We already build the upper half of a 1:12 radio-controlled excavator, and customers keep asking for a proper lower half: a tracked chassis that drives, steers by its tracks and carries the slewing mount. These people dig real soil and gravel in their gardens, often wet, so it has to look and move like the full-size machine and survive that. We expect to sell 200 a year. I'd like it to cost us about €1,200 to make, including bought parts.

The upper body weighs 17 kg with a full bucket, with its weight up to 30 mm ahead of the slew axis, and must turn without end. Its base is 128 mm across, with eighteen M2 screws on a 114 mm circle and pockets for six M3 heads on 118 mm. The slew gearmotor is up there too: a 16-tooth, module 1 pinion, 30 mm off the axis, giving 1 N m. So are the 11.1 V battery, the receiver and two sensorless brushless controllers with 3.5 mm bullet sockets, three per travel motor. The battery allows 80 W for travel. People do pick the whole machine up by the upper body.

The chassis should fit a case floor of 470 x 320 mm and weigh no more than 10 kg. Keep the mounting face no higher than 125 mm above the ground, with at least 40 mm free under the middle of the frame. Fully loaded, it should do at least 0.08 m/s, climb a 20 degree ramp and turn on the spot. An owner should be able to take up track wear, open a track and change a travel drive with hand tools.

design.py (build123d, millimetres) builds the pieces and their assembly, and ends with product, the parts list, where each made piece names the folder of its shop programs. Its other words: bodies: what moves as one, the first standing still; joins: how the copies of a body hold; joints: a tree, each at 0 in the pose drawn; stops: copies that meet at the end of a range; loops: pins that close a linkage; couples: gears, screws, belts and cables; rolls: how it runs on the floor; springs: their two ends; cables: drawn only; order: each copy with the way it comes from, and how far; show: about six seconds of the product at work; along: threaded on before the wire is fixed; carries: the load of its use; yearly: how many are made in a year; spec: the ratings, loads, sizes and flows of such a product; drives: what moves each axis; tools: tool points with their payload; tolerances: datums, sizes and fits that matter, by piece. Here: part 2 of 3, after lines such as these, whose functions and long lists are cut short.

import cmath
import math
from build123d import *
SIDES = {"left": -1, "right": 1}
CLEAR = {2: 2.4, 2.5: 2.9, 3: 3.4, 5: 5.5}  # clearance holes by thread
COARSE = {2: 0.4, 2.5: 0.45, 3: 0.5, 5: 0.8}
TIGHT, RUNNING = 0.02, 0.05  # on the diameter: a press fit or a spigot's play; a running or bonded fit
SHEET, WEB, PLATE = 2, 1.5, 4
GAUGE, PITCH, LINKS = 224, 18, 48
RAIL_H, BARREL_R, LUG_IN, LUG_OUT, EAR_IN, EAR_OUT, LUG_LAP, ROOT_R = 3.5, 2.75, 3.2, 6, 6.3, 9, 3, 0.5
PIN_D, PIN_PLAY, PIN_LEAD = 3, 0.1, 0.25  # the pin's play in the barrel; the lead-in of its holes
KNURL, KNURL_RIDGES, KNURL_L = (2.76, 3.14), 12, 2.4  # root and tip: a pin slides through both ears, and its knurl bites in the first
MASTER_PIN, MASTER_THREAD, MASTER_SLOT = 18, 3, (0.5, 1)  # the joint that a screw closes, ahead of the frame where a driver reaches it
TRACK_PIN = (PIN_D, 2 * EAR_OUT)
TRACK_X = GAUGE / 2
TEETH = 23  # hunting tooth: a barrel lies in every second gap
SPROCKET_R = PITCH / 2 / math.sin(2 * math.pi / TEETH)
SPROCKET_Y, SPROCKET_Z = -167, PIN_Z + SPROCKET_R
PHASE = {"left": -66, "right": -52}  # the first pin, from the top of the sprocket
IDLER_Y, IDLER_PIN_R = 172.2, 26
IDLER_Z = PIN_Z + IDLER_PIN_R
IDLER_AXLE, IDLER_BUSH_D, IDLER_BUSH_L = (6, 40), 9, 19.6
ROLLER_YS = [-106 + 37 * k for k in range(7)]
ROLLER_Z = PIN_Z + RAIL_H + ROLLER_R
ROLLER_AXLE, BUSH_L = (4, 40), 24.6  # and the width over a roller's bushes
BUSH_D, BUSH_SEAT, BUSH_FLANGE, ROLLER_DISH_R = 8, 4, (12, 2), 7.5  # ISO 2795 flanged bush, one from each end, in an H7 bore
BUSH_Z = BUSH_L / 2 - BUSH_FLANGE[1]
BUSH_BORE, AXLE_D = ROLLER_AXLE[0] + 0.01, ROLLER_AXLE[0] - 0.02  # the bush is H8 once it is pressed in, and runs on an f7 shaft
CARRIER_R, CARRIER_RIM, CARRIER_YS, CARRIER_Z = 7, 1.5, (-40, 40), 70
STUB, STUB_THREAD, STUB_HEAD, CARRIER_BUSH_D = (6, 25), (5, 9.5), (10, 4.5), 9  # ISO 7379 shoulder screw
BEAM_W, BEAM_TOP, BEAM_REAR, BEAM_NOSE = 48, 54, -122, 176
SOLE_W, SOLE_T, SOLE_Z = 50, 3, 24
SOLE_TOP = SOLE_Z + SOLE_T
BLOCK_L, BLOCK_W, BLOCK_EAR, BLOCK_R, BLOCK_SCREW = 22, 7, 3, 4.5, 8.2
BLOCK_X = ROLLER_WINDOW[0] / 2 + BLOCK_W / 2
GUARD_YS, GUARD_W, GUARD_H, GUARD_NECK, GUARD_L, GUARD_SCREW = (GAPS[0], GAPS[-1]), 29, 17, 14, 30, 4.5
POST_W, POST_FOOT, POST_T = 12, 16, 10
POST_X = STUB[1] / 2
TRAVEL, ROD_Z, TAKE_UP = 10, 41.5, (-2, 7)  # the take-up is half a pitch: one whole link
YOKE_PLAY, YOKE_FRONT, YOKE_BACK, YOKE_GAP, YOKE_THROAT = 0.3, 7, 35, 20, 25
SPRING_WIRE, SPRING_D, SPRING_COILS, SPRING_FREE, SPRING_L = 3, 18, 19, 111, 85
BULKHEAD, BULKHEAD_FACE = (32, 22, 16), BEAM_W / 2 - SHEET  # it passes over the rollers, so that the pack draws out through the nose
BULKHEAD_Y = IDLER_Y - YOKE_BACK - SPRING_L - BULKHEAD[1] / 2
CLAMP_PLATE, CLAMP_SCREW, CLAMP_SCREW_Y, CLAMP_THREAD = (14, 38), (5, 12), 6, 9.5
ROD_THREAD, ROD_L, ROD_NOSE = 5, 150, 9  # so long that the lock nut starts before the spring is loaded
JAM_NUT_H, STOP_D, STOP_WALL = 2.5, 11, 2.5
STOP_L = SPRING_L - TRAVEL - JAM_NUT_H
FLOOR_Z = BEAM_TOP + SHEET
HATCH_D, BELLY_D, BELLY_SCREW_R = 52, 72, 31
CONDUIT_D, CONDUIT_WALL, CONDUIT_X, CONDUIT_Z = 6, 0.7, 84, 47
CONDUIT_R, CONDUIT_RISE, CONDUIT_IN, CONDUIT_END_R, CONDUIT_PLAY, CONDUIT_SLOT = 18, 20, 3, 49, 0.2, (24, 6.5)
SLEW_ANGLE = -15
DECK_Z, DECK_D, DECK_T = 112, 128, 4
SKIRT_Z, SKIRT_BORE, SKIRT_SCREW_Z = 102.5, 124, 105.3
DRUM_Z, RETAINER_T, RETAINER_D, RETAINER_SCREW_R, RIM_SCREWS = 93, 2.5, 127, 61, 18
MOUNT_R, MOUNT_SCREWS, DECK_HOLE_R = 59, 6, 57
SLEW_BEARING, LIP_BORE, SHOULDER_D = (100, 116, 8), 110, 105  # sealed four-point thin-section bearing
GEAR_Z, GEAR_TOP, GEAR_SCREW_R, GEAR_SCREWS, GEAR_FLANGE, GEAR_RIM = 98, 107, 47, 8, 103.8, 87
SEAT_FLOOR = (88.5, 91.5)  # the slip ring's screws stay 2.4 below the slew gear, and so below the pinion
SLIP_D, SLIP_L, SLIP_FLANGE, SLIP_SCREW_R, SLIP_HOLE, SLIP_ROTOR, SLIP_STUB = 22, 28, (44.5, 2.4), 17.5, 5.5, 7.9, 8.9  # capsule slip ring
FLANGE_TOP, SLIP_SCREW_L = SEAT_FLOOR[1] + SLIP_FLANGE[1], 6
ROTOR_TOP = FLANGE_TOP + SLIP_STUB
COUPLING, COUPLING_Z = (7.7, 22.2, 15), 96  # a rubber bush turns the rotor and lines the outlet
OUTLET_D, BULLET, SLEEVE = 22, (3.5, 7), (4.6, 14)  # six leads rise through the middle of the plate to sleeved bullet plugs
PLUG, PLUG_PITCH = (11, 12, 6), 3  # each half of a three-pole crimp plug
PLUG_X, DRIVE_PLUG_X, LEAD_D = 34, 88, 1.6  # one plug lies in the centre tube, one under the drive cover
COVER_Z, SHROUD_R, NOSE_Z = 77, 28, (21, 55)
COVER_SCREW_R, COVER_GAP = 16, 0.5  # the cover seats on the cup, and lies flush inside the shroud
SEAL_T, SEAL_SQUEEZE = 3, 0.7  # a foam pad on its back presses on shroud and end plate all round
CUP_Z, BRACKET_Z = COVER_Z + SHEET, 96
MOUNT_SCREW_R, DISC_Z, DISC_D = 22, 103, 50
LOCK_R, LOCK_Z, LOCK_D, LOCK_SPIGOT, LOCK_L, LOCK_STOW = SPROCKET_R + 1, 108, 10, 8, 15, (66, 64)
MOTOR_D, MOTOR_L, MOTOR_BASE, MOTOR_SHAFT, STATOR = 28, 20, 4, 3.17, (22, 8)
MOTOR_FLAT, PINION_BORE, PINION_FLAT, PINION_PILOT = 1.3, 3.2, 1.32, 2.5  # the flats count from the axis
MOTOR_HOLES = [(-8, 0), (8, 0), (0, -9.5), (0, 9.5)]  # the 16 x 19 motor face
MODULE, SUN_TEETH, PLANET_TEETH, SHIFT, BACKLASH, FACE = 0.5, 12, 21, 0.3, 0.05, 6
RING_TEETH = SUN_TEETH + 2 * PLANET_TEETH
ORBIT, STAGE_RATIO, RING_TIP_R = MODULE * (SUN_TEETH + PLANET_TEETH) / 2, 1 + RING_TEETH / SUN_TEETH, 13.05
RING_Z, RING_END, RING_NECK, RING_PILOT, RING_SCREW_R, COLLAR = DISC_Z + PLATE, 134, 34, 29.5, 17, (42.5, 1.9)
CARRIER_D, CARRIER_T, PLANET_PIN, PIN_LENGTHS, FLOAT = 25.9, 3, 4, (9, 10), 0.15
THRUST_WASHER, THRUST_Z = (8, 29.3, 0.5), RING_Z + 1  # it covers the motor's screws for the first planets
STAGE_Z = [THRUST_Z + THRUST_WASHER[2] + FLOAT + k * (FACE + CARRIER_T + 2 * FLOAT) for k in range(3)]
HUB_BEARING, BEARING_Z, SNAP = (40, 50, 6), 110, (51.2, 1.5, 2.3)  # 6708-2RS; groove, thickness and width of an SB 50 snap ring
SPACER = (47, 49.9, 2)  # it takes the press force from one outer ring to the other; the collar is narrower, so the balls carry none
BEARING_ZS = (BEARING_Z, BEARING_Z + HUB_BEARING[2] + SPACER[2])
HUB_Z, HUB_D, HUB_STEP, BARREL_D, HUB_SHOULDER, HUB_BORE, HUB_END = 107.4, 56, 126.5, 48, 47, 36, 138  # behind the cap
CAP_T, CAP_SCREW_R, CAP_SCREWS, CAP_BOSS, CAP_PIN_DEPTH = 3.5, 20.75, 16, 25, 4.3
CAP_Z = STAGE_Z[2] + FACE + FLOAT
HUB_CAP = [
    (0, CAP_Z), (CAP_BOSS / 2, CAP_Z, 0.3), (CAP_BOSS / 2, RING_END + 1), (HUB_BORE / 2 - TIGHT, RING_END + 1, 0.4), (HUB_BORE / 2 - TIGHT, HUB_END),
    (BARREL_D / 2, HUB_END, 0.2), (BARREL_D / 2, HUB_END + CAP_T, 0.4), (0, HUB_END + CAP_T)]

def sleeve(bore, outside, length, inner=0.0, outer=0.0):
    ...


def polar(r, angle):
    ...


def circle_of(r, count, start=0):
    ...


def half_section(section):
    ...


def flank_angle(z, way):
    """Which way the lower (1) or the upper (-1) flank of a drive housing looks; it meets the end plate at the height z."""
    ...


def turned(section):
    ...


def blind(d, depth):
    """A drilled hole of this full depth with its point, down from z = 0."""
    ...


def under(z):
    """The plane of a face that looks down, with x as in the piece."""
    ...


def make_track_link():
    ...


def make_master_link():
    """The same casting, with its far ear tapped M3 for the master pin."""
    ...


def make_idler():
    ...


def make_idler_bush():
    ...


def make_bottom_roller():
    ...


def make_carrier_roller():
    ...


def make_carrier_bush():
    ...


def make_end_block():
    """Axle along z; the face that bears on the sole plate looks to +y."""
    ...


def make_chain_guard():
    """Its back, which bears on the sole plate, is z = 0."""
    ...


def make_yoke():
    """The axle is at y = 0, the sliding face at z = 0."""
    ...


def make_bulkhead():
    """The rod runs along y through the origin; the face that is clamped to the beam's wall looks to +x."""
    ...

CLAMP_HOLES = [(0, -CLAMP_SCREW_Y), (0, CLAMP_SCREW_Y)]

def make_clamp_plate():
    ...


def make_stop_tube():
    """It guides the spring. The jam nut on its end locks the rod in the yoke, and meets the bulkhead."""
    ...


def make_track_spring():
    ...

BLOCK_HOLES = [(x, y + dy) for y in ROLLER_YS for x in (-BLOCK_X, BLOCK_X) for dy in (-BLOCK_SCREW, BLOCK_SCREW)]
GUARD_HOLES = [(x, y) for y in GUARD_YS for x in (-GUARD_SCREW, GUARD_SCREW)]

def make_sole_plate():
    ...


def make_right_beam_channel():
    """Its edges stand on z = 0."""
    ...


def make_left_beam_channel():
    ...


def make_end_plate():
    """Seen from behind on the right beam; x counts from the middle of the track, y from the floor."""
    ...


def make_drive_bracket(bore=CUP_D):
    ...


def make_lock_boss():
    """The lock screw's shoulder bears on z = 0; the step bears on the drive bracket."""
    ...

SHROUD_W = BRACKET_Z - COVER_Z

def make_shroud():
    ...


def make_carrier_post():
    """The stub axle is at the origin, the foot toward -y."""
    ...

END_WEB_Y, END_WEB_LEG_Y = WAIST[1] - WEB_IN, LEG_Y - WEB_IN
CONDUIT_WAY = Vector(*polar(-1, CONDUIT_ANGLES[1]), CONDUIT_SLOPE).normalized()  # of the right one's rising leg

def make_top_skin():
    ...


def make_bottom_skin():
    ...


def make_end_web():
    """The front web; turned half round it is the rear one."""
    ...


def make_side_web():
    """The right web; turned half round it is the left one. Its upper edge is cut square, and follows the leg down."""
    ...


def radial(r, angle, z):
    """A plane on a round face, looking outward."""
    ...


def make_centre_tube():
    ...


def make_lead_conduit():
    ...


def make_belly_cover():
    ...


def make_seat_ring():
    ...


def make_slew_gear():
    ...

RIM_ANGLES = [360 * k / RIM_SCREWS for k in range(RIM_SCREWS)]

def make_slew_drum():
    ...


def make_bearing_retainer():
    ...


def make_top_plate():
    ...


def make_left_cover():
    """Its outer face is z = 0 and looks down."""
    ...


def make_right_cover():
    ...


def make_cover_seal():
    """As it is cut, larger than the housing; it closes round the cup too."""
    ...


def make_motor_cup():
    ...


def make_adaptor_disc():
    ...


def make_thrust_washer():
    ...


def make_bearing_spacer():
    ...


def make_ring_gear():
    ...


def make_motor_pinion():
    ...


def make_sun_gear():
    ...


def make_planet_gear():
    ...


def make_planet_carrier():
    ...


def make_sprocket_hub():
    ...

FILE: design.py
def make_hub_cap():
    """It closes the hub and is the carrier of the last stage."""
    with BuildPart() as cap:
        revolve(half_section(HUB_CAP), Axis.Z)
        with Locations((0, 0, HUB_END + CAP_T)), PolarLocations(CAP_SCREW_R, CAP_SCREWS):
            CounterBoreHole(CLEAR[2] / 2, 2.1, 2, CAP_T)
        with Locations(under(CAP_Z)), PolarLocations(ORBIT, 3):
            add(blind(PLANET_PIN - TIGHT, CAP_PIN_DEPTH + 0.7), mode=Mode.SUBTRACT)
    return cap.part


# ---- Bought parts
def screw(section, key, top):
    with BuildPart() as piece:
        revolve(half_section(section), Axis.Z)
        with BuildSketch(Plane.XY.offset(top)):
            RegularPolygon(key / 2, 6, major_radius=False)
        extrude(amount=-0.6 * key, mode=Mode.SUBTRACT)
    return piece.part


def make_cap_screw(d, length):
    head, key = {2: (3.8, 1.5), 2.5: (4.5, 2), 3: (5.5, 2.5)}[d]
    return screw([(0, -length), (d / 2, -length, 0.12 * d), (d / 2, 0), (head / 2, 0), (head / 2, d, 0.08 * d), (0, d)], key, d)


def make_sunk_screw(d, length):
    return screw([(0, -length), (d / 2, -length, 0.1 * d), (d / 2, -0.62 * d), (1.12 * d, 0), (0, 0)], {2: 1.3, 2.5: 1.5, 3: 2}[d], 0)


def make_flanged_screw():
    return screw([(0, -SLIP_SCREW_L), (1.5, -SLIP_SCREW_L, 0.3), (1.5, 0), (3.45, 0), (3.45, 0.7), (2.6, 0.7), (2.1, 1.3), (1.3, 1.65), (0, 1.65)], 2, 1.65)


def make_clamp_screw():
    d, length = CLAMP_SCREW
    return screw([(0, -length), (d / 2, -length, 0.6), (d / 2, 0), (4.75, 0), (4.75, 0.4), (4.3, 1.1), (3.3, 2.1), (1.9, 2.75), (0, 2.75)], 3, 2.75)


def make_shoulder_screw():
    """Its shoulder bears on z = 0."""
    (d, length), (thread_d, thread_l), head, top = STUB, STUB_THREAD, STUB_HEAD[0], STUB[1] + STUB_HEAD[1]
    return screw([(0, -thread_l), (thread_d / 2, -thread_l, 0.5), (thread_d / 2, 0), (d / 2, 0), (d / 2, length), (head / 2, length), (head / 2, top, 0.4), (0, top)], 3, top)


def make_dowel(d, length):
    return turned([(0, 0), (d / 2, 0, d / 10), (d / 2, length, d / 10), (0, length)])


def make_track_pin():
    """Its knurl is at the upper end."""
    d, length = TRACK_PIN
    with BuildPart() as pin:
        revolve(half_section([(0, 0), (d / 2, 0, 0.3), (d / 2, length - KNURL_L), (0, length - KNURL_L)]), Axis.Z)
        with BuildSketch(Plane.XY.offset(length)):
            Polygon(*[polar(KNURL[k % 2] / 2, 180 * k / KNURL_RIDGES) for k in range(2 * KNURL_RIDGES)], align=None)
        extrude(amount=-KNURL_L)
    return pin.part


def make_master_pin():
    """Its thread is at z = 0. It is run home on the end of that thread, and lies flush like the other pins."""
    with BuildPart() as pin:
        add(make_dowel(*TRACK_PIN))
        with Locations((0, 0, TRACK_PIN[1])):
            Box(PIN_D, MASTER_SLOT[0], 2 * MASTER_SLOT[1], mode=Mode.SUBTRACT)
    return pin.part


def make_roller_bush():
    """Its flange bears on z = 0."""
    bore, seat, (flange, thick) = BUSH_BORE / 2, (BUSH_D + TIGHT) / 2, BUSH_FLANGE
    return turned([(bore, -BUSH_SEAT, 0.3), (seat, -BUSH_SEAT, 0.3), (seat, 0), (flange / 2, 0), (flange / 2, thick, 0.3), (bore, thick, 0.3)])


def make_tension_rod():
    return turned([(0, -ROD_L), (ROD_THREAD / 2, -ROD_L, 0.5), (ROD_THREAD / 2, 0, 0.5), (0, 0)])


def make_jam_nut():
    with BuildPart() as nut:
        with BuildSketch():
            RegularPolygon(4, 6, major_radius=False)
        extrude(amount=JAM_NUT_H)
        Hole(ROD_THREAD / 2)
    return nut.part


def make_lock_nut():
    with BuildPart() as nut:
        with BuildSketch():
            RegularPolygon(4, 6, major_radius=False)
        extrude(amount=4.7)
        Cylinder(3.5, 6.2, align=(Align.CENTER, Align.CENTER, Align.MIN))
        Hole(ROD_THREAD / 2)
    return nut.part


def make_washer():
    return turned(sleeve(5.3, 10, 1))


def make_inner_race(bore, outside, width):
    return turned(sleeve(bore, (bore + outside) / 2 - 0.2, width, inner=0.3))


def make_outer_race(bore, outside, width):
    return turned(sleeve((bore + outside) / 2 + 0.2, outside, width, outer=0.3))


def make_snap_ring():
    with BuildPart() as ring:
        revolve(half_section(sleeve(SNAP[0] - 2 * SNAP[2], SNAP[0], SNAP[1])), Axis.Z, 335)
    return ring.part


def make_motor_stator():
    """Its face is z = 0; the motor lies below it."""
    stack = -MOTOR_BASE - 1.5
    with BuildPart() as stator:
        revolve(half_section([(MOTOR_SHAFT / 2 + 0.03, 0), (MOTOR_SHAFT / 2 + 0.03, stack - STATOR[1]), (STATOR[0] / 2, stack - STATOR[1]), (STATOR[0] / 2, stack),
                              (4.5, stack), (4.5, -MOTOR_BASE), (MOTOR_D / 2, -MOTOR_BASE), (MOTOR_D / 2, 0)]), Axis.Z)
        with Locations(MOTOR_HOLES):
            Hole(3 / 2, MOTOR_BASE)
    return stator.part


def make_motor_rotor():
    tip, rim, floor = STAGE_Z[0] + FACE - DISC_Z, -MOTOR_BASE - 0.5, -MOTOR_BASE - 1.7 - STATOR[1]
    with BuildPart() as rotor:
        revolve(half_section([(0, -MOTOR_L), (MOTOR_D / 2, -MOTOR_L, 3), (MOTOR_D / 2, rim), (STATOR[0] / 2 + 0.3, rim), (STATOR[0] / 2 + 0.3, floor),
                              (MOTOR_SHAFT / 2, floor), (MOTOR_SHAFT / 2, tip, 0.2), (0, tip)]), Axis.Z)
        with Locations((MOTOR_FLAT, 0, tip)):
            Box(MOTOR_SHAFT, MOTOR_SHAFT, FACE, align=(Align.MIN, Align.CENTER, Align.MAX), mode=Mode.SUBTRACT)
    return rotor.part


def make_slip_ring_stator():
    """Its flange bears on z = 0."""
    with BuildPart() as stator:
        revolve(half_section([(0, -SLIP_L), (SLIP_D / 2, -SLIP_L, 0.5), (SLIP_D / 2, 0), (SLIP_FLANGE[0] / 2, 0), (SLIP_FLANGE[0] / 2, SLIP_FLANGE[1]),
                              (SLIP_ROTOR / 2 + 0.05, SLIP_FLANGE[1]), (SLIP_ROTOR / 2 + 0.05, 4 - SLIP_L), (0, 4 - SLIP_L)]), Axis.Z)
        with PolarLocations(SLIP_SCREW_R, 3):
            Hole(SLIP_HOLE / 2)
    return stator.part


def make_slip_ring_rotor():
    top = ROTOR_TOP - SEAT_FLOOR[1]
    return turned([(0, 4.2 - SLIP_L), (SLIP_ROTOR / 2, 4.2 - SLIP_L), (SLIP_ROTOR / 2, top, 0.5), (0, top)])


def make_rotor_coupling():
    """As it sits, stretched over the rotor and squeezed in the outlet."""
    return turned(sleeve(*COUPLING))


def make_bullet_plug():
    return turned([(0, -4), (BULLET[0] / 2 + 0.1, -4), (BULLET[0] / 2 + 0.1, 0), (BULLET[0] / 2, 0), (BULLET[0] / 2, BULLET[1], 0.8), (0, BULLET[1])])


def make_plug_sleeve():
    r = BULLET[0] / 2 + 0.1
    return turned([(LEAD_D / 2, -SLEEVE[1]), (LEAD_D / 2 + 0.6, -SLEEVE[1]), (SLEEVE[0] / 2, -6), (SLEEVE[0] / 2, 0), (r, 0), (r, -4), (LEAD_D / 2, -4)])


def plug_nose():
    """One end is square, so that it fits one way only."""
    with BuildSketch(Plane.XZ) as sketch:
        SlotOverall(PLUG[0] - 2, PLUG[2] - 1.6)
        Rectangle(PLUG[0] / 2 - 1, PLUG[2] - 1.6, align=(Align.MIN, Align.CENTER))
    return sketch.sketch


def make_motor_plug():
    with BuildPart() as plug:
        Box(*PLUG, align=(Align.CENTER, Align.MAX, Align.CENTER))
        extrude(plug_nose(), 5, dir=(0, 1, 0))
    return plug.part


def make_motor_socket():
    with BuildPart() as socket:
        Box(*PLUG, align=(Align.CENTER, Align.MIN, Align.CENTER))
        extrude(plug_nose(), 5, dir=(0, 1, 0), mode=Mode.SUBTRACT)
    return socket.part


# ---- Where the links lie
def chain_pins(phase):
    """The pins of a track as y + z j, forward over the top, and the first one again. The rails rest on the carrier rollers."""
    ride = CARRIER_R + RAIL_H + 0.02
    wheels = [[complex(SPROCKET_Y, SPROCKET_Z), SPROCKET_R], *([complex(y, CARRIER_Z), ride] for y in CARRIER_YS), [complex(IDLER_Y, IDLER_Z), IDLER_PIN_R]]

    def on(wheel, angle):
        return wheel[0] + cmath.rect(wheel[1], math.pi / 2 - angle)

    def at(s):
        for wheel, start, end, run in path:
            arc = wheel[1] * (end - start)
            if s < arc:
                return on(wheel, start + s / wheel[1])
            if s < arc + abs(run):
                return on(wheel, end) + run / abs(run) * (s - arc)
            s -= arc + abs(run)
        return on(wheels[0], path[-1][2] + s / SPROCKET_R)

    def seen_from(a, b, point):
        """Real: along the link from a to b; imaginary: across it."""
        return (point - a) / (b - a) * abs(b - a)

    pitch = PITCH  # the play of the pins takes up what is left over
    for _ in range(12):
        path, start = [], math.radians(phase)
        for a, b in zip(wheels, wheels[1:] + wheels[:1]):
            span = b[0] - a[0]
            end = start + (math.pi / 2 - cmath.phase(span) - math.acos((a[1] - b[1]) / abs(span)) - start) % math.tau
            path.append((a, start, end, on(b, end) - on(a, end)))
            start = end
        s, pins = 0, [at(0)]
        for _ in range(LINKS):
            for _ in range(6):
                s += pitch - abs(at(s) - pins[-1])
            pins.append(at(s))
        pitch += (seen_from(*pins[-2:], pins[0]).real - pitch) / LINKS
        for wheel in wheels[1:3]:
            wheel[1] += ride - min(abs(seen_from(a, b, wheel[0]).imag) for a, b in zip(pins[:LINKS // 2], pins[1:]))
    return pins


def headings(pins):
    return [math.degrees(cmath.phase(b - a)) for a, b in zip(pins, pins[1:])]


LINK_TURN = 2 * 360 / TEETH  # what the sprocket turns for one link
BEATS, RUN = 6, 26
CHAINS = {side: [chain_pins(PHASE[side] + LINK_TURN * k / BEATS) for k in range(BEATS)] for side in SIDES}
PINS = {side: [(p.real, p.imag) for p in CHAINS[side][0]] for side in SIDES}
HEADINGS = {side: headings(CHAINS[side][0]) for side in SIDES}
FLIP, SLEW = Rot(180, 0, 0), Rot(0, 0, SLEW_ANGLE)
ACROSS, REARWARD = Rot(0, 90, 0), Rot(90, 0, 0)  # a piece's z along +x, along -y
BEAMS = [Pos(way * TRACK_X, 0, 0) for way in SIDES.values()]
AXLES = [Pos(0, SPROCKET_Y, SPROCKET_Z) * Rot(0, 90 * way, 0) for way in SIDES.values()]
UPRIGHT = Rot(0, -90, 0)  # a teardrop's x up
HUB_TURN = [PHASE["left"], 180 - PHASE["right"]]


def stage(k, n):
    """The carrier of stage n (0 to 2) of drive k, and the angle that it has turned; n = -1 is the rotor."""
    angle = HUB_TURN[k] * STAGE_RATIO ** (2 - n)
    return AXLES[k] * Rot(0, 0, angle), angle


def planets(k, n):
    carrier, angle = stage(k, n)
    return [carrier * Rot(0, 0, 120 * j) * Pos(ORBIT, 0, STAGE_Z[n]) * Rot(0, 0, -angle * RING_TEETH / PLANET_TEETH) for j in range(3)]


def pattern(places, spots, z, turn=Rot()):
    return [place * Pos(x, y, z) * turn for place in places for x, y in spots]


HUBS = [stage(k, 2)[0] for k in range(2)]
STOWS = [Pos(way * LOCK_STOW[0], -END_WEB_LEG_Y - LOCK_L, LOCK_STOW[1]) * REARWARD for way in SIDES.values()]
LOCK_BOSSES = [*(axle * Pos(0, LOCK_R, LOCK_Z) for axle in AXLES), *STOWS]
CARRIERS = [stage(k, n)[0] * Pos(0, 0, STAGE_Z[n] + FACE + FLOAT) for k in range(2) for n in range(2)]
ROLLERS = [beam * Pos(0, y, ROLLER_Z) * ACROSS for beam in BEAMS for y in ROLLER_YS]
TOP_ROLLERS = [beam * Pos(0, y, CARRIER_Z) * Rot(0, 90 * way, 0) for beam, way in zip(BEAMS, SIDES.values()) for y in CARRIER_YS]
IDLERS = [beam * Pos(0, IDLER_Y, IDLER_Z) * ACROSS for beam in BEAMS]
RODS = [beam * Pos(0, IDLER_Y - YOKE_BACK, ROD_Z) * REARWARD for beam in BEAMS]
CLAMPS = [beam * Pos(way * BEAM_W / 2, BULKHEAD_Y, ROD_Z) * Rot(0, 90 * way, 0) for beam, way in zip(BEAMS, SIDES.values())]
CONDUITS = [Pos(way * CONDUIT_X, BEAM_REAR - CONDUIT_IN, CONDUIT_Z) * Rot(0, -math.degrees(math.atan2(CONDUIT_WAY.Z, way * CONDUIT_WAY.X)), 0) for way in SIDES.values()]
PLUGS = [Pos(way * PLUG_X, 2, FLOOR_Z + PLUG[2] / 2) for way in SIDES.values()]
HOUSING_FLOOR, LOOP_R = 180 - flank_angle(NOSE_Z[0], 1), SHROUD_R - WEB - PLUG[2] / 2  # the floor's slope; the radius at which plug and leads lie round the cup
PLUGS += [Pos(way * DRIVE_PLUG_X, SPROCKET_Y, SPROCKET_Z) * Rot(HOUSING_FLOOR, 0, 0) * Pos(0, PLUG[1], -LOOP_R) for way in SIDES.values()]
LINK_PLACES = [[beam * Pos(0, *pin) * Rot(a, 0, 0) for pin, a in zip(PINS[side], HEADINGS[side])] for beam, side in zip(BEAMS, SIDES)]
MASTERS = [places[MASTER_PIN - 1] for places in LINK_PLACES]
PLAIN_LINKS = [at for places in LINK_PLACES for j, at in enumerate(places) if j != MASTER_PIN - 1]
IN_EARS = Pos(-EAR_OUT, PITCH, 0) * ACROSS
BULLETS = [Pos(-37 + 6 * k, -16 - k, DECK_Z + SLEEVE[0] / 2) * REARWARD for k in range(6)]

if __name__ == "__main__":
    link, track_pin, master_link, master_pin = make_track_link(), make_track_pin(), make_master_link(), make_master_pin()
    end_web, side_web, sole, conduit, end_plate = make_end_web(), make_side_web(), make_sole_plate(), make_lead_conduit(), make_end_plate()
    bracket, shroud, post, guard, block = make_drive_bracket(), make_shroud(), make_carrier_post(), make_chain_guard(), make_end_block()
    roller, bush, axle = make_bottom_roller(), make_roller_bush(), make_dowel(AXLE_D, ROLLER_AXLE[1])
    top_roller, top_bush, stub, lock_boss = make_carrier_roller(), make_carrier_bush(), make_shoulder_screw(), make_lock_boss()
    idler, idler_bush, idler_axle, yoke = make_idler(), make_idler_bush(), make_dowel(*IDLER_AXLE), make_yoke()
    rod, stop_tube, jam_nut, clamp, clamp_screw = make_tension_rod(), make_stop_tube(), make_jam_nut(), make_clamp_plate(), make_clamp_screw()
    spring, bulkhead, washer, nut = make_track_spring(), make_bulkhead(), make_washer(), make_lock_nut()
    cup, disc, ring, hub, cap = make_motor_cup(), make_adaptor_disc(), make_ring_gear(), make_sprocket_hub(), make_hub_cap()
    stator, rotor, pinion, sun, planet, carrier = make_motor_stator(), make_motor_rotor(), make_motor_pinion(), make_sun_gear(), make_planet_gear(), make_planet_carrier()
    inner, outer, snap = make_inner_race(*HUB_BEARING), make_outer_race(*HUB_BEARING), make_snap_ring()
    short_pin, long_pin = (make_dowel(PLANET_PIN, length) for length in PIN_LENGTHS)
    m2x4, m2x6, m25x5, m25x6, m3x8, m3x10 = (make_cap_screw(*size) for size in ((2, 4), (2, 6), (2.5, 5), (2.5, 6), (3, 8), (3, 10)))
    sunk2, sunk25, sunk3 = (make_sunk_screw(*size) for size in ((2, 5), (2.5, 8), (3, 8)))
    seal, thrust, spacer, flanged = make_cover_seal(), make_thrust_washer(), make_bearing_spacer(), make_flanged_screw()
    plug, socket, bullet, shrink = make_motor_plug(), make_motor_socket(), make_bullet_plug(), make_plug_sleeve()
    ways, here = list(SIDES.values()), [Pos()]
    assembly = Compound(children=[
        make_bottom_skin(),  # Bottom skin-1
        make_top_skin(),  # Top skin-1
        *[Rot(0, 0, a) * end_web for a in (0, 180)],  # End web
        *[Rot(0, 0, a) * side_web for a in (180, 0)],  # Side web
        Pos(0, 0, FLOOR_Z) * make_centre_tube(),  # Centre tube-1
        *[at * conduit for at in CONDUITS],  # Lead conduit
        make_seat_ring(),  # Seat ring-1
        Pos(0, 0, BEAM_TOP - SHEET) * make_belly_cover(),  # Belly cover-1
        *[at * m2x4 for at in pattern(here, circle_of(BELLY_SCREW_R, 4, 45), BEAM_TOP - SHEET, FLIP)],  # Belly screw
        *[beam * Pos(0, 0, SOLE_Z) * sole for beam in BEAMS],  # Sole plate
        BEAMS[0] * Pos(0, 0, SOLE_TOP) * make_left_beam_channel(),  # Left beam channel-1
        BEAMS[1] * Pos(0, 0, SOLE_TOP) * make_right_beam_channel(),  # Right beam channel-1
        *[beam * Pos(0, BEAM_REAR - PLATE / 2, 0) * Rot(0, 0, a) * REARWARD * end_plate for beam, a in zip(BEAMS, (180, 0))],  # End plate
        *[Pos(way * (BRACKET_Z + PLATE / 2), SPROCKET_Y, SPROCKET_Z) * UPRIGHT * bracket for way in ways],  # Drive bracket
        *[Pos(way * (BRACKET_Z - SHROUD_W / 2), SPROCKET_Y, SPROCKET_Z) * UPRIGHT * shroud for way in ways],  # Shroud
        *[at * lock_boss for at in LOCK_BOSSES],  # Lock boss
        *[Pos(way * (TRACK_X - POST_X - POST_T / 2), y, CARRIER_Z) * Rot(0, 0, 90) * REARWARD * post for way in ways for y in CARRIER_YS],  # Carrier post
        *[at * top_roller for at in TOP_ROLLERS],  # Carrier roller
        *[at * Pos(0, 0, -POST_X) * stub for at in TOP_ROLLERS],  # Stub axle
        *[at * stub for at in STOWS],  # Lock screw
        *[at * roller for at in ROLLERS],  # Bottom roller
        *[at * end * Pos(0, 0, BUSH_Z) * bush for at in ROLLERS for end in (FLIP, Rot())],  # Roller bush
        *[at * Pos(0, 0, -BUSH_L / 2) * top_bush for at in TOP_ROLLERS],  # Carrier bush
        *[at * Pos(0, 0, -ROLLER_AXLE[1] / 2) * axle for at in ROLLERS],  # Roller axle
        *[at * Pos(0, 0, x) * Rot(0, 0, 90) * block for at in ROLLERS for x in (-BLOCK_X, BLOCK_X)],  # End block
        *[at * m25x6 for at in pattern(BEAMS, BLOCK_HOLES, SOLE_Z - BLOCK_EAR, FLIP)],  # Block screw
        *[beam * Pos(0, y, SOLE_Z) * guard for beam in BEAMS for y in GUARD_YS],  # Chain guard
        *[at * m25x5 for at in pattern(BEAMS, GUARD_HOLES, SOLE_Z - SHEET, FLIP)],  # Guard screw
        *[at * idler for at in IDLERS],  # Idler
        *[at * Pos(0, 0, -IDLER_BUSH_L / 2) * idler_bush for at in IDLERS],  # Idler bush
        *[at * Pos(0, 0, -IDLER_AXLE[1] / 2) * idler_axle for at in IDLERS],  # Idler axle
        *[beam * Pos(0, IDLER_Y, SOLE_TOP) * yoke for beam in BEAMS],  # Yoke
        *[at * Pos(0, 0, ROD_L - ROD_NOSE) * rod for at in RODS],  # Tension rod
        *[at * stop_tube for at in RODS],  # Stop tube
        *[at * Pos(0, 0, STOP_L) * jam_nut for at in RODS],  # Jam nut
        *[at * spring for at in RODS],  # Track spring
        *[beam * Pos(0, BULKHEAD_Y, ROD_Z) * Rot(0, a, 0) * bulkhead for beam, a in zip(BEAMS, (180, 0))],  # Bulkhead
        *[at * clamp for at in CLAMPS],  # Clamp plate
        *[at * clamp_screw for at in pattern(CLAMPS, CLAMP_HOLES, SHEET)],  # Clamp screw
        *[at * Pos(0, 0, SPRING_L + BULKHEAD[1]) * washer for at in RODS],  # Tension washer
        *[at * Pos(0, 0, SPRING_L + BULKHEAD[1] + 1) * nut for at in RODS],  # Tension nut
        AXLES[0] * Pos(0, 0, COVER_Z) * make_left_cover(),  # Left cover-1
        AXLES[1] * Pos(0, 0, COVER_Z) * make_right_cover(),  # Right cover-1
        *[Pos(way * (CUP_Z + SEAL_T / 2), SPROCKET_Y, SPROCKET_Z) * UPRIGHT * seal for way in ways],  # Cover seal
        *[at * sunk2 for at in pattern(AXLES, circle_of(COVER_SCREW_R, 6), COVER_Z, FLIP)],  # Cover screw
        *[at * cup for at in AXLES],  # Motor cup
        *[at * m3x10 for at in pattern(AXLES, circle_of(MOUNT_SCREW_R, 6), BRACKET_Z, FLIP)],  # Drive screw
        *[at * disc for at in AXLES],  # Adaptor disc
        *[at * sunk25 for at in pattern(AXLES, circle_of(RING_SCREW_R, 6, 30), DISC_Z, FLIP)],  # Ring screw
        *[at * Pos(0, 0, DISC_Z) * stator for at in AXLES],  # Motor stator
        *[stage(k, -1)[0] * Pos(0, 0, DISC_Z) * rotor for k in range(2)],  # Motor rotor
        *[at * sunk3 for at in pattern(AXLES, MOTOR_HOLES, RING_Z + 0.9)],  # Motor screw
        *[stage(k, -1)[0] * Pos(0, 0, STAGE_Z[0]) * pinion for k in range(2)],  # Motor pinion
        *[at * ring for at in AXLES],  # Ring gear
        *[at * Pos(0, 0, THRUST_Z) * thrust for at in AXLES],  # Thrust washer
        *[at * planet for k in range(2) for n in range(3) for at in planets(k, n)],  # Planet gear
        *[at * carrier for at in CARRIERS],  # Planet carrier
        *[at * short_pin for at in pattern(CARRIERS, circle_of(ORBIT, 3), CARRIER_T, FLIP)],  # Planet pin
        *[at * Pos(0, 0, CARRIER_T) * sun for at in CARRIERS],  # Sun gear
        *[at * Pos(0, 0, z) * inner for at in AXLES for z in BEARING_ZS],  # Hub bearing inner ring
        *[at * Pos(0, 0, z) * outer for at in AXLES for z in BEARING_ZS],  # Hub bearing outer ring
        *[at * Pos(0, 0, BEARING_ZS[1] - SPACER[2]) * spacer for at in HUBS],  # Bearing spacer
        *[at * Pos(0, 0, BEARING_Z - SNAP[1]) * snap for at in HUBS],  # Snap ring
        *[at * hub for at in HUBS],  # Sprocket hub
        *[at * cap for at in HUBS],  # Hub cap
        *[at * long_pin for at in pattern(HUBS, circle_of(ORBIT, 3), CAP_Z + CAP_PIN_DEPTH, FLIP)],  # Output pin
        *[at * m2x6 for at in pattern(HUBS, circle_of(CAP_SCREW_R, CAP_SCREWS), HUB_END + CAP_T - 2)],  # Cap screw
        Pos(0, 0, DRUM_Z) * make_inner_race(*SLEW_BEARING),  # Slew bearing inner ring-1
        Pos(0, 0, DRUM_Z) * make_outer_race(*SLEW_BEARING),  # Slew bearing outer ring-1
        make_slew_gear(),  # Slew gear-1
        *[at * m3x10 for at in pattern(here, circle_of(GEAR_SCREW_R, GEAR_SCREWS), GEAR_FLANGE)],  # Gear screw
        SLEW * make_slew_drum(),  # Slew drum-1
        SLEW * Pos(0, 0, DRUM_Z - RETAINER_T) * make_bearing_retainer(),  # Bearing retainer-1
        *[at * m2x6 for at in pattern([SLEW], circle_of(RETAINER_SCREW_R, RIM_SCREWS), DRUM_Z - RETAINER_T, FLIP)],  # Retainer screw
        SLEW * make_top_plate(),  # Top plate-1
        *[at * m3x8 for at in pattern([SLEW], circle_of(MOUNT_R, MOUNT_SCREWS, 30), DECK_Z)],  # Mounting screw
        *[SLEW * radial(DECK_D / 2 - 0.05, a, SKIRT_SCREW_Z).location * sunk2 for a in RIM_ANGLES],  # Skirt screw
        Pos(0, 0, SEAT_FLOOR[1]) * make_slip_ring_stator(),  # Slip ring stator-1
        Pos(0, 0, SEAT_FLOOR[1]) * make_slip_ring_rotor(),  # Slip ring rotor-1
        *[at * flanged for at in pattern(here, circle_of(SLIP_SCREW_R, 3), FLANGE_TOP)],  # Slip ring screw
        Pos(0, 0, COUPLING_Z) * make_rotor_coupling(),  # Rotor coupling-1

        *[at * plug for at in PLUGS],  # Motor plug
        *[at * socket for at in PLUGS],  # Motor socket
        *[at * bullet for at in BULLETS],  # Bullet plug
        *[at * shrink for at in BULLETS],  # Plug sleeve
        *[at * link for at in PLAIN_LINKS],  # Track link
        *[at * IN_EARS * track_pin for at in PLAIN_LINKS],  # Track pin
        *[at * master_link for at in MASTERS],  # Master link
        *[at * IN_EARS * master_pin for at in MASTERS],  # Master pin
    ])


# ---- The product
def n(name, *numbers):
    return [f"{name}-{k}" for k in numbers]


def share(name, count, k):
    """The k-th lot of count copies."""
    return n(name, *range(k * count + 1, (k + 1) * count + 1))


def put(copies, way=None, travel=40):
    return {"put": copies, "from": list(way), "travel": travel} if way else {"put": copies}


def made(name, material, finish, **more):
    return name, {"folder": name.lower().replace(" ", "_"), "material": material, "finish": finish, **more}


def bought(name, what, finish=None, **more):
    return name, {"bought": what, **({"finish": finish} if finish else {}), **more}


def dowel(name, d, length, standard="ISO 8734 "):
    return bought(name, f"hardened and ground dowel pin {standard}{d} m6 x {length}", "steel", material="hardened steel", grams=round(0.00785 * math.pi * d * d / 4 * length, 1))


def thread(male, d, start, end):
    return {"male": male, "d": d, "pitch": COARSE[d], "from": list(start), "to": list(end)}


def hinge(name, on, place, axis=(1, 0, 0)):
    return {"name": name, "type": "hinge", "on": on, "moves": name, "at": list(place.position), "axis": list(axis)}


S235, ALU, GEAR_STEEL = "mild steel S235", "aluminium 6061-T6", "case-hardening steel 16MnCr5"
PAINT, BLACK, ANODISED = "#1d1f24 paint", "blackened steel", "#26282d anodised aluminium"
MOTOR = "brushless outrunner motor 2208, 450 rpm/V, 11.1 V, 40 W, 4 A peak, sensorless, 3.17 mm shaft with a flat"
SLIP_RING = "capsule slip ring 22 mm, 6 ways of 10 A"
HUB_RACES = "ball bearing 6708-2RS C3 40x50x6"
SLEW_RACES = "sealed four-point thin-section slewing bearing J10008XP0 100x116x8, a nitrile lip seal on each face, greased for life"
UP, DOWN, AHEAD, BEHIND, LEFT, RIGHT = (0, 0, 1), (0, 0, -1), (0, 1, 0), (0, -1, 0), (-1, 0, 0), (1, 0, 0)

pieces = dict([
    *(made(name, S235, PAINT) for name in (
        "Bottom skin", "Top skin", "End web", "Side web", "Centre tube", "Seat ring", "Sole plate", "Left beam channel", "Right beam channel", "End plate",
        "Drive bracket", "Shroud", "Carrier post", "Chain guard", "Lead conduit", "Lock boss")),
    *(made(name, ALU, ANODISED) for name in ("Left cover", "Right cover", "Belly cover", "Motor cup", "Slew drum", "Bearing retainer", "Top plate", "Bulkhead")),
    *(made(name, "steel C45", BLACK) for name in ("Bottom roller", "Carrier roller", "Idler", "Sprocket hub", "Slew gear", "Adaptor disc")),
    *(made(name, GEAR_STEEL, "steel") for name in ("Motor pinion", "Sun gear", "Planet gear")),
    *(made(name, "phosphor bronze", "bronze") for name in ("Carrier bush", "Idler bush")),
    made("Planet carrier", "steel C45", "steel"),
    made("Ring gear", "alloy steel 42CrMo4", "steel"),
    made("Hub cap", "stainless steel 303", "stainless steel"),
    *(made(name, "alloy steel 42CrMo4", BLACK) for name in ("Track link", "Master link")),
    made("Clamp plate", S235, BLACK),
    made("Thrust washer", "spring steel", "steel"),
    made("Cover seal", "foam", "black foam"),  # closed-cell EPDM
    made("End block", "sintered steel", BLACK),
    made("Track spring", "spring steel", BLACK),
    *(made(name, ALU, "aluminium") for name in ("Stop tube", "Bearing spacer")),
    made("Yoke", ALU, ANODISED, threads=[thread(False, ROD_THREAD, (0, -YOKE_BACK, ROD_Z - SOLE_TOP), (0, -YOKE_THROAT, ROD_Z - SOLE_TOP))]),
    # Every screw, stub axle and master pin is set with medium-strength thread lock, but for the clamp screws and lock screws
    bought("Retainer screw", "ISO4762 M2x6", BLACK),
    bought("Cap screw", "ISO4762 M2x6", "stainless steel"),
    bought("Belly screw", "ISO4762 M2x4", BLACK), bought("Guard screw", "ISO4762 M2.5x5", BLACK),
    bought("Block screw", "ISO4762 M2.5x6", BLACK),
    bought("Slip ring screw", "flanged button head screw ISO 7380-2, M3x6", BLACK, material="steel", grams=0.5, threads=[thread(True, 3, (0, 0, 0), (0, 0, -SLIP_SCREW_L))]),
    bought("Mounting screw", "ISO4762 M3x8", BLACK), bought("Clamp screw", "ISO7380 M{}x{}".format(*CLAMP_SCREW), BLACK),
    *(bought(name, "ISO4762 M3x10", BLACK) for name in ("Drive screw", "Gear screw")),
    *(bought(name, "ISO10642 M2x5", BLACK) for name in ("Cover screw", "Skirt screw")),
    bought("Ring screw", "ISO10642 M2.5x8", BLACK),
    bought("Motor screw", "ISO10642 M3x8", BLACK),
    bought("Track pin", "hardened hinge pin 3 h9 x 18 with a straight knurl 3.14 x 2.4 at one end", "steel", material="hardened steel", grams=1),
    bought("Master pin", "slotted headless shank screw M3 x 18 with 3 mm of thread, hardened", "zinc steel", material="hardened steel", grams=1, threads=[thread(True, PIN_D, (0, 0, MASTER_THREAD), (0, 0, 0))]),
    bought("Roller bush", "oil-filled sintered bronze flanged bush ISO 2795, 4 x 8 x 6, flange 12 x 2", "bronze", material="sintered bronze", grams=2.3),
    bought("Roller axle", "hardened and ground steel shaft {} f7 x {}".format(*ROLLER_AXLE), "steel", material="hardened steel", grams=3.9),
    dowel("Idler axle", *IDLER_AXLE),
    dowel("Planet pin", PLANET_PIN, PIN_LENGTHS[0], standard=""), dowel("Output pin", PLANET_PIN, PIN_LENGTHS[1]),
    bought("Tension washer", "ISO7089 M5"), bought("Tension nut", "ISO7040 M5"),
    bought("Tension rod", f"ROD M5x{ROD_L}"), bought("Jam nut", "ISO4035 M5"),
    *(bought(name, "shoulder screw ISO 7379 6x25, M5, 12.9", BLACK, material="steel", grams=9, threads=[thread(True, STUB_THREAD[0], (0, 0, 0), (0, 0, -STUB_THREAD[1]))])
      for name in ("Stub axle", "Lock screw")),
    bought("Motor stator", MOTOR, "black aluminium", material="aluminium", grams=18, threads=[thread(False, 3, (x, y, 0), (x, y, -MOTOR_BASE)) for x, y in MOTOR_HOLES]),
    bought("Motor rotor", MOTOR, BLACK, material="steel", grams=14),
    bought("Hub bearing inner ring", HUB_RACES, "steel", material="bearing steel", grams=11),
    bought("Hub bearing outer ring", HUB_RACES, "steel", material="bearing steel", grams=12),
    bought("Snap ring", "snap ring (circlip) SB 50 for a 50 mm bore, 1.5 thick", BLACK, material="spring steel", grams=4, flexible=True),
    bought("Slew bearing inner ring", SLEW_RACES, "steel", material="bearing steel", grams=62),
    bought("Slew bearing outer ring", SLEW_RACES, "steel", material="bearing steel", grams=68),
    bought("Slip ring stator", SLIP_RING, "black plastic", material="PBT", grams=24),
    bought("Slip ring rotor", SLIP_RING, "black plastic", material="PBT", grams=8),
    bought("Rotor coupling", "plain rubber bush 7 x 23, 15 long", "black rubber", material="rubber NBR", grams=6.5),
    bought("Motor plug", "crimp plug, 3 poles at 3 mm, keyed and latched, 5 A, removable contacts", "black plastic", material="PA6", grams=1.5),
    bought("Motor socket", "crimp socket, 3 poles at 3 mm, keyed and latched, 5 A", "black plastic", material="PA6", grams=1.5),
    bought("Bullet plug", "bullet plug 3.5 mm, gold plated, 30 A", "brass", material="brass", grams=0.8),
    bought("Plug sleeve", "heat-shrink sleeve 5 mm", "dark grey plastic", material="rubber", grams=0.1),  # soft polyolefin
])

bodies = {
    "frame": n("Bottom skin", 1),
    "slew": [*(f"{name}-1" for name in ("Slew drum", "Bearing retainer", "Top plate", "Slew bearing outer ring", "Slip ring rotor", "Rotor coupling")),
             *share("Retainer screw", RIM_SCREWS, 0), *share("Skirt screw", RIM_SCREWS, 0), *share("Mounting screw", MOUNT_SCREWS, 0),
             *share("Bullet plug", 6, 0), *share("Plug sleeve", 6, 0)]}  # the plugs lie loose on the plate at the ends of their leads
joints = [hinge("slew", "frame", Pos(0, 0, DRUM_Z + SLEW_BEARING[2] / 2), UP)]  # free, until the upper body's gearmotor meshes with the slew gear
joins = [
    *([skin, part, "weld"] for skin in ("Bottom skin-1", "Top skin-1") for part in ("Centre tube-1", *n("End web", 1, 2), *n("Side web", 1, 2))),  # TIG
    *([boss, "End web-2", "weld"] for boss in n("Lock boss", 3, 4)),
    ["Seat ring-1", "Top skin-1", "weld"], *(["Rotor coupling-1", part, "press"] for part in ("Slip ring rotor-1", "Top plate-1")),
    *([f"Motor {half}-{k + 1}", floor, "rests"]  # latched together and held by their leads
      for half in ("plug", "socket") for k, floor in enumerate(("Bottom skin-1", "Bottom skin-1", *n("Shroud", 1, 2)))),
    *([f"Plug sleeve-{k}", f"Bullet plug-{k}", "crimp"] for k in range(1, 7))]  # shrunk on by heat over the soldered lead
couples, loops, stops, springs, drives, wheels, welding, fitting, wrapping = ([] for _ in range(9))

SEATED_PIN = 45
LINK_SWING, SEAT_SWING = (-120, 4), (-2, 80)  # of a free chain: till rail meets rail or shoe meets shoe; in the sprocket, till the link meets a tooth
CHAIN_TREE = [(j % LINKS, (j - 1) % LINKS, j % LINKS) for j in range(SEATED_PIN + 1, LINKS + MASTER_PIN)]  # link, the link before it, their pin
CHAIN_TREE += [(j, j + 1, j + 1) for j in range(SEATED_PIN - 1, MASTER_PIN - 1, -1)]


def link_name(side, j):
    return f"{side} link {j + 1}"


def bends(heading):
    """The angle between the two links at each pin."""
    return [(heading[j] - heading[j - 1] + 180) % 360 - 180 for j in range(LINKS)]


for k, (side, way) in enumerate(SIDES.items()):
    one = lambda name: f"{name}-{k + 1}"
    lot = lambda name, count: share(name, count, k)
    out, inward, drive = (way, 0, 0), (-way, 0, 0), f"{side} sprocket"

    # Beam; the conduit is silver-brazed into end plate and skin, which closes both
    channel, cover = f"{side.capitalize()} beam channel-1", f"{side.capitalize()} cover-1"
    joins += [[one(a), one(b), "weld"] for a, b in (("End plate", "Sole plate"), ("Drive bracket", "End plate"), ("Shroud", "Drive bracket"), ("Shroud", "End plate"), ("Lock boss", "Drive bracket"))]
    joins += [[part, channel, "weld"] for part in (one("Sole plate"), one("End plate"), "Bottom skin-1", *lot("Carrier post", 2))]
    joins += [[one("Lead conduit"), part, "solder"] for part in (one("End plate"), "Bottom skin-1")]
    welding += [
        {"group": f"{side} beam", "steps": [
            put([one("Sole plate")]), put([channel], UP), put([one("End plate")], BEHIND), put([one("Drive bracket")], BEHIND),
            put([one("Lock boss")], out), put([one("Shroud")], inward), put(lot("Carrier post", 2), UP)]},
        put([one("Lead conduit")], (-way * CONDUIT_WAY.X, -CONDUIT_WAY.Y, -CONDUIT_WAY.Z), 80),
        {"put": [f"@{side} beam"], "path": [[0, -CONDUIT_IN - 0.2, 0], [way * 1.5, 0, 0], [0, 0, -70]]}]

    # Travel drive; each "glue" of the product is retaining compound, but for the seal's contact adhesive
    pins, gears, discs, suns = lot("Planet pin", 6), lot("Planet gear", 9), lot("Planet carrier", 2), lot("Sun gear", 2)
    inners, outers = lot("Hub bearing inner ring", 2), lot("Hub bearing outer ring", 2)
    stages = [f"{side} carrier 1", f"{side} carrier 2", drive]
    bodies[drive] = [one("Sprocket hub"), one("Hub cap"), one("Snap ring"), one("Bearing spacer"), *outers, *lot("Output pin", 3), *lot("Cap screw", CAP_SCREWS)]
    bodies[f"{side} rotor"] = [one("Motor rotor"), one("Motor pinion")]
    joints += [hinge(drive, "frame", AXLES[k] * Pos(0, 0, TRACK_X)), hinge(f"{side} rotor", "frame", AXLES[k] * Pos(0, 0, DISC_Z - MOTOR_L / 2))]
    joins += [[one("Motor pinion"), one("Motor rotor"), "glue"], *([pin, one("Hub cap"), "press"] for pin in lot("Output pin", 3))]
    joins += [*([race, one("Sprocket hub"), "press"] for race in outers), [one("Cover seal"), cover, "glue"]]
    for j in (0, 1):
        bodies[stages[j]] = [discs[j], suns[j], *pins[3 * j:3 * j + 3]]
        joints.append(hinge(stages[j], "frame", CARRIERS[2 * k + j] * Pos(0, 0, CARRIER_T / 2)))  # it has no bearing, and floats on its planets
        joins += [[suns[j], discs[j], "glue"], *([pin, discs[j], "press"] for pin in pins[3 * j:3 * j + 3])]
    for j in (2, 1, 0):
        for i, place in enumerate(planets(k, j)):
            name = f"{side} planet {j + 1}{'abc'[i]}"
            bodies[name] = [gears[3 * j + i]]
            joints.append(hinge(name, stages[j], place * Pos(0, 0, FACE / 2)))
            couples.append({"follows": name, "drive": stages[j], "ratio": -RING_TEETH / PLANET_TEETH, "between": [gears[3 * j + i], one("Ring gear")], "planet": True})
        couples.append({"follows": stages[j - 1] if j else f"{side} rotor", "drive": stages[j], "ratio": STAGE_RATIO,
                        "between": [suns[j - 1] if j else one("Motor pinion"), gears[3 * j]], "planet": True})
    drives.append({"joint": drive, "by": [one("Motor stator"), one("Motor rotor")], "rated": 2.5, "peak": 5, "speed": 168})
    wheels.append([drive, one("Sprocket hub")])
    fitting += [
        {"group": f"{side} motor", "steps": [
            put([one("Adaptor disc")]), put([one("Motor stator"), one("Motor rotor")], inward), put(lot("Motor screw", 4), out), put([one("Motor pinion")], out)]},
        *({"group": stages[j], "steps": [put([discs[j]]), put(pins[3 * j:3 * j + 3], inward), put([suns[j]], out)]} for j in (0, 1)),
        {"group": f"{side} cap", "steps": [put([one("Hub cap")]), put(lot("Output pin", 3), inward)]},
        {"group": f"{side} drive", "steps": [
            put([one("Ring gear")]), put([inners[0], outers[0]], inward), put([one("Bearing spacer")], out), put([inners[1], outers[1]], out),
            put([one("Sprocket hub")], out), put([one("Snap ring")], inward),  # pressed against a sleeve under the inboard outer ring
            put([one("Thrust washer")], inward), put([f"@{side} motor"], inward), put(lot("Ring screw", 6), inward),
            put(gears[:3], out), put([f"@{stages[0]}"], out), put(gears[3:6], out), put([f"@{stages[1]}"], out), put(gears[6:], out),  # each in grease
            put([f"@{side} cap"], out), put(lot("Cap screw", CAP_SCREWS), out), put([one("Motor cup")], inward)]},
        put([f"@{side} drive"], out, 70), put(lot("Drive screw", 6), inward),
        {"group": f"{side} drive plug", "steps": [put(n("Motor plug", k + 3)), put(n("Motor socket", k + 3), (0, *polar(1, HOUSING_FLOOR)))]}, put([f"@{side} drive plug"], inward),
        {"group": f"{side} cover", "steps": [put([cover]), put([one("Cover seal")], out)]}, put([f"@{side} cover"], inward), put(lot("Cover screw", 6), inward)]

    # Tensioner
    slide, idle = f"{side} tensioner", f"{side} idler"
    bodies[slide] = [one(name) for name in ("Yoke", "Idler axle", "Tension rod", "Stop tube", "Jam nut", "Tension nut", "Tension washer")]
    bodies[idle] = [one("Idler"), one("Idler bush")]
    joints += [{"name": slide, "type": "slide", "on": "frame", "moves": slide, "at": list(IDLERS[k].position), "axis": list(BEHIND), "range": [0, TRAVEL]},  # from where the clamp sets it
               hinge(idle, slide, IDLERS[k])]
    joins += [[one("Idler bush"), one("Idler"), "press"], [one("Idler axle"), one("Yoke"), "press"]]
    stops += [{"joint": slide, "at": 0, "between": [one("Tension washer"), one("Bulkhead")]}, {"joint": slide, "at": TRAVEL, "between": [one("Jam nut"), one("Bulkhead")]}]
    springs.append({"copy": one("Track spring"), "from": [slide, list(RODS[k].position)], "to": ["frame", list((RODS[k] * Pos(0, 0, SPRING_L)).position)]})
    fitting += [
        {"group": idle, "steps": [put([one("Idler")]), put([one("Idler bush")], out)]},
        {"group": slide, "steps": [
            put([one("Yoke")]), put([f"@{idle}"], AHEAD), put([one("Idler axle")], out, 50), put([one("Tension rod")], BEHIND),
            *(put([one(name)], BEHIND, ROD_L) for name in ("Stop tube", "Jam nut", "Track spring", "Bulkhead", "Tension washer", "Tension nut"))]},
        put([f"@{slide}"], AHEAD, 200), put([one("Clamp plate")], out), put(lot("Clamp screw", 2), out)]

    # Rollers and guards
    for j in range(k * len(ROLLER_YS), (k + 1) * len(ROLLER_YS)):
        name, wheel, shaft, liners, blocks = f"roller {j + 1}", f"Bottom roller-{j + 1}", f"Roller axle-{j + 1}", share("Roller bush", 2, j), share("End block", 2, j)
        bodies[name] = [wheel, *liners]
        joints.append(hinge(name, "frame", ROLLERS[j]))
        joins += [*([liner, wheel, "press"] for liner in liners), *([shaft, end, "glue"] for end in blocks)]
        fitting += [{"group": name, "steps": [
            put([wheel]), put(liners[:1], LEFT), put(liners[1:], RIGHT), put([shaft], out), put(blocks[:1], LEFT), put(blocks[1:], RIGHT)]}, put([f"@{name}"], DOWN)]
    for j in range(2 * k, 2 * k + 2):
        name, wheel, liner = f"carrier roller {j + 1}", f"Carrier roller-{j + 1}", f"Carrier bush-{j + 1}"
        bodies[name] = [wheel, liner]
        joints.append(hinge(name, "frame", TOP_ROLLERS[j]))
        joins.append([liner, wheel, "press"])
        fitting += [{"group": name, "steps": [put([wheel]), put([liner], out)]}, put([f"@{name}"], out), put([f"Stub axle-{j + 1}"], out)]
    fitting += [put(lot("Block screw", len(BLOCK_HOLES)), DOWN), put(lot("Chain guard", 2), DOWN), put(lot("Guard screw", len(GUARD_HOLES)), DOWN)]

    # Track: laid in two halves, pinned and oiled on the bench; wrapped round the wheels with the idler slid back, and closed by the master pin
    links, bolts, spots, heading = lot("Track link", LINKS - 1), lot("Track pin", LINKS - 1), PINS[side], HEADINGS[side]
    joins += [[pin, tied, "press"] for pin, tied in zip(bolts, links)]
    links.insert(MASTER_PIN - 1, one("Master link"))
    bolts.insert(MASTER_PIN - 1, one("Master pin"))
    bodies.update({link_name(side, j): [links[j], bolts[j]] for j in range(LINKS)})
    joints.append({**hinge(link_name(side, SEATED_PIN), drive, Pos(way * TRACK_X, *spots[SEATED_PIN])), "range": list(SEAT_SWING), "limp": True})
    for j, parent, pin in CHAIN_TREE:
        swing = sorted(round((limit - bends(heading)[pin]) * (1 if pin == j else -1), 1) for limit in LINK_SWING)
        joints.append({**hinge(link_name(side, j), link_name(side, parent), Pos(way * TRACK_X, *spots[pin])), "range": swing, "limp": True})
    loops.append({"between": [link_name(side, MASTER_PIN - 1), link_name(side, MASTER_PIN)], "at": [way * TRACK_X, *spots[MASTER_PIN]], "axis": [1, 0, 0]})
    front, rear = (
        [put([links[first]]), *(put([links[j]], (0, *polar(1, heading[j])), 30) for j in range(first + 1, first + LINKS // 2))] for first in (MASTER_PIN, MASTER_PIN - LINKS // 2))
    wrapping += [
        {"group": f"{side} chain", "steps": [*rear, {"group": f"{side} half chain", "steps": front}, put([f"@{side} half chain"], AHEAD, 360), put(lot("Track pin", LINKS - 1), RIGHT)]},
        {"put": [f"@{side} chain"], "in_place": "wound"}, put([one("Master pin")], RIGHT)]

order = [
    put(["Bottom skin-1"]), put(["Centre tube-1"], UP), put(n("Side web", 1, 2), UP), put(n("End web", 1, 2), UP), put(["Top skin-1"], UP), put(["Seat ring-1"], UP),
    put(n("Lock boss", 3, 4), BEHIND),
    *welding, *fitting,
    {"group": "drum", "steps": [
        put(["Slew drum-1"]), put(["Slew bearing inner ring-1", "Slew bearing outer ring-1"], DOWN), put(["Bearing retainer-1"], DOWN), put(share("Retainer screw", RIM_SCREWS, 0), DOWN)]},
    put(["@drum"], UP), put(["Slew gear-1"], UP), put(share("Gear screw", GEAR_SCREWS, 0), UP),
    put(["Slip ring stator-1", "Slip ring rotor-1"], UP, 50), put(share("Slip ring screw", 3, 0), UP),
    *({"group": f"{side} plug", "steps": [put(n("Motor plug", k + 1)), put(n("Motor socket", k + 1), AHEAD)]} for k, side in enumerate(SIDES)),
    *({"put": [f"@{side} plug"], "path": [[way * (10 - PLUG_X), 0, 0], [0, 0, -30]]} for side, way in SIDES.items()),
    put(["Belly cover-1"], DOWN), put(share("Belly screw", 4, 0), DOWN),
    {"group": "deck", "steps": [put(["Top plate-1"]), put(["Rotor coupling-1"], DOWN)]}, put(["@deck"], UP), put(share("Mounting screw", MOUNT_SCREWS, 0), UP),
    *(put([f"Skirt screw-{k + 1}"], (*polar(1, a + SLEW_ANGLE), 0), 10) for k, a in enumerate(RIM_ANGLES)),
    put(share("Bullet plug", 6, 0), UP), put(share("Plug sleeve", 6, 0), AHEAD, 8),
    put(n("Lock screw", 1, 2), BEHIND),
    *wrapping]
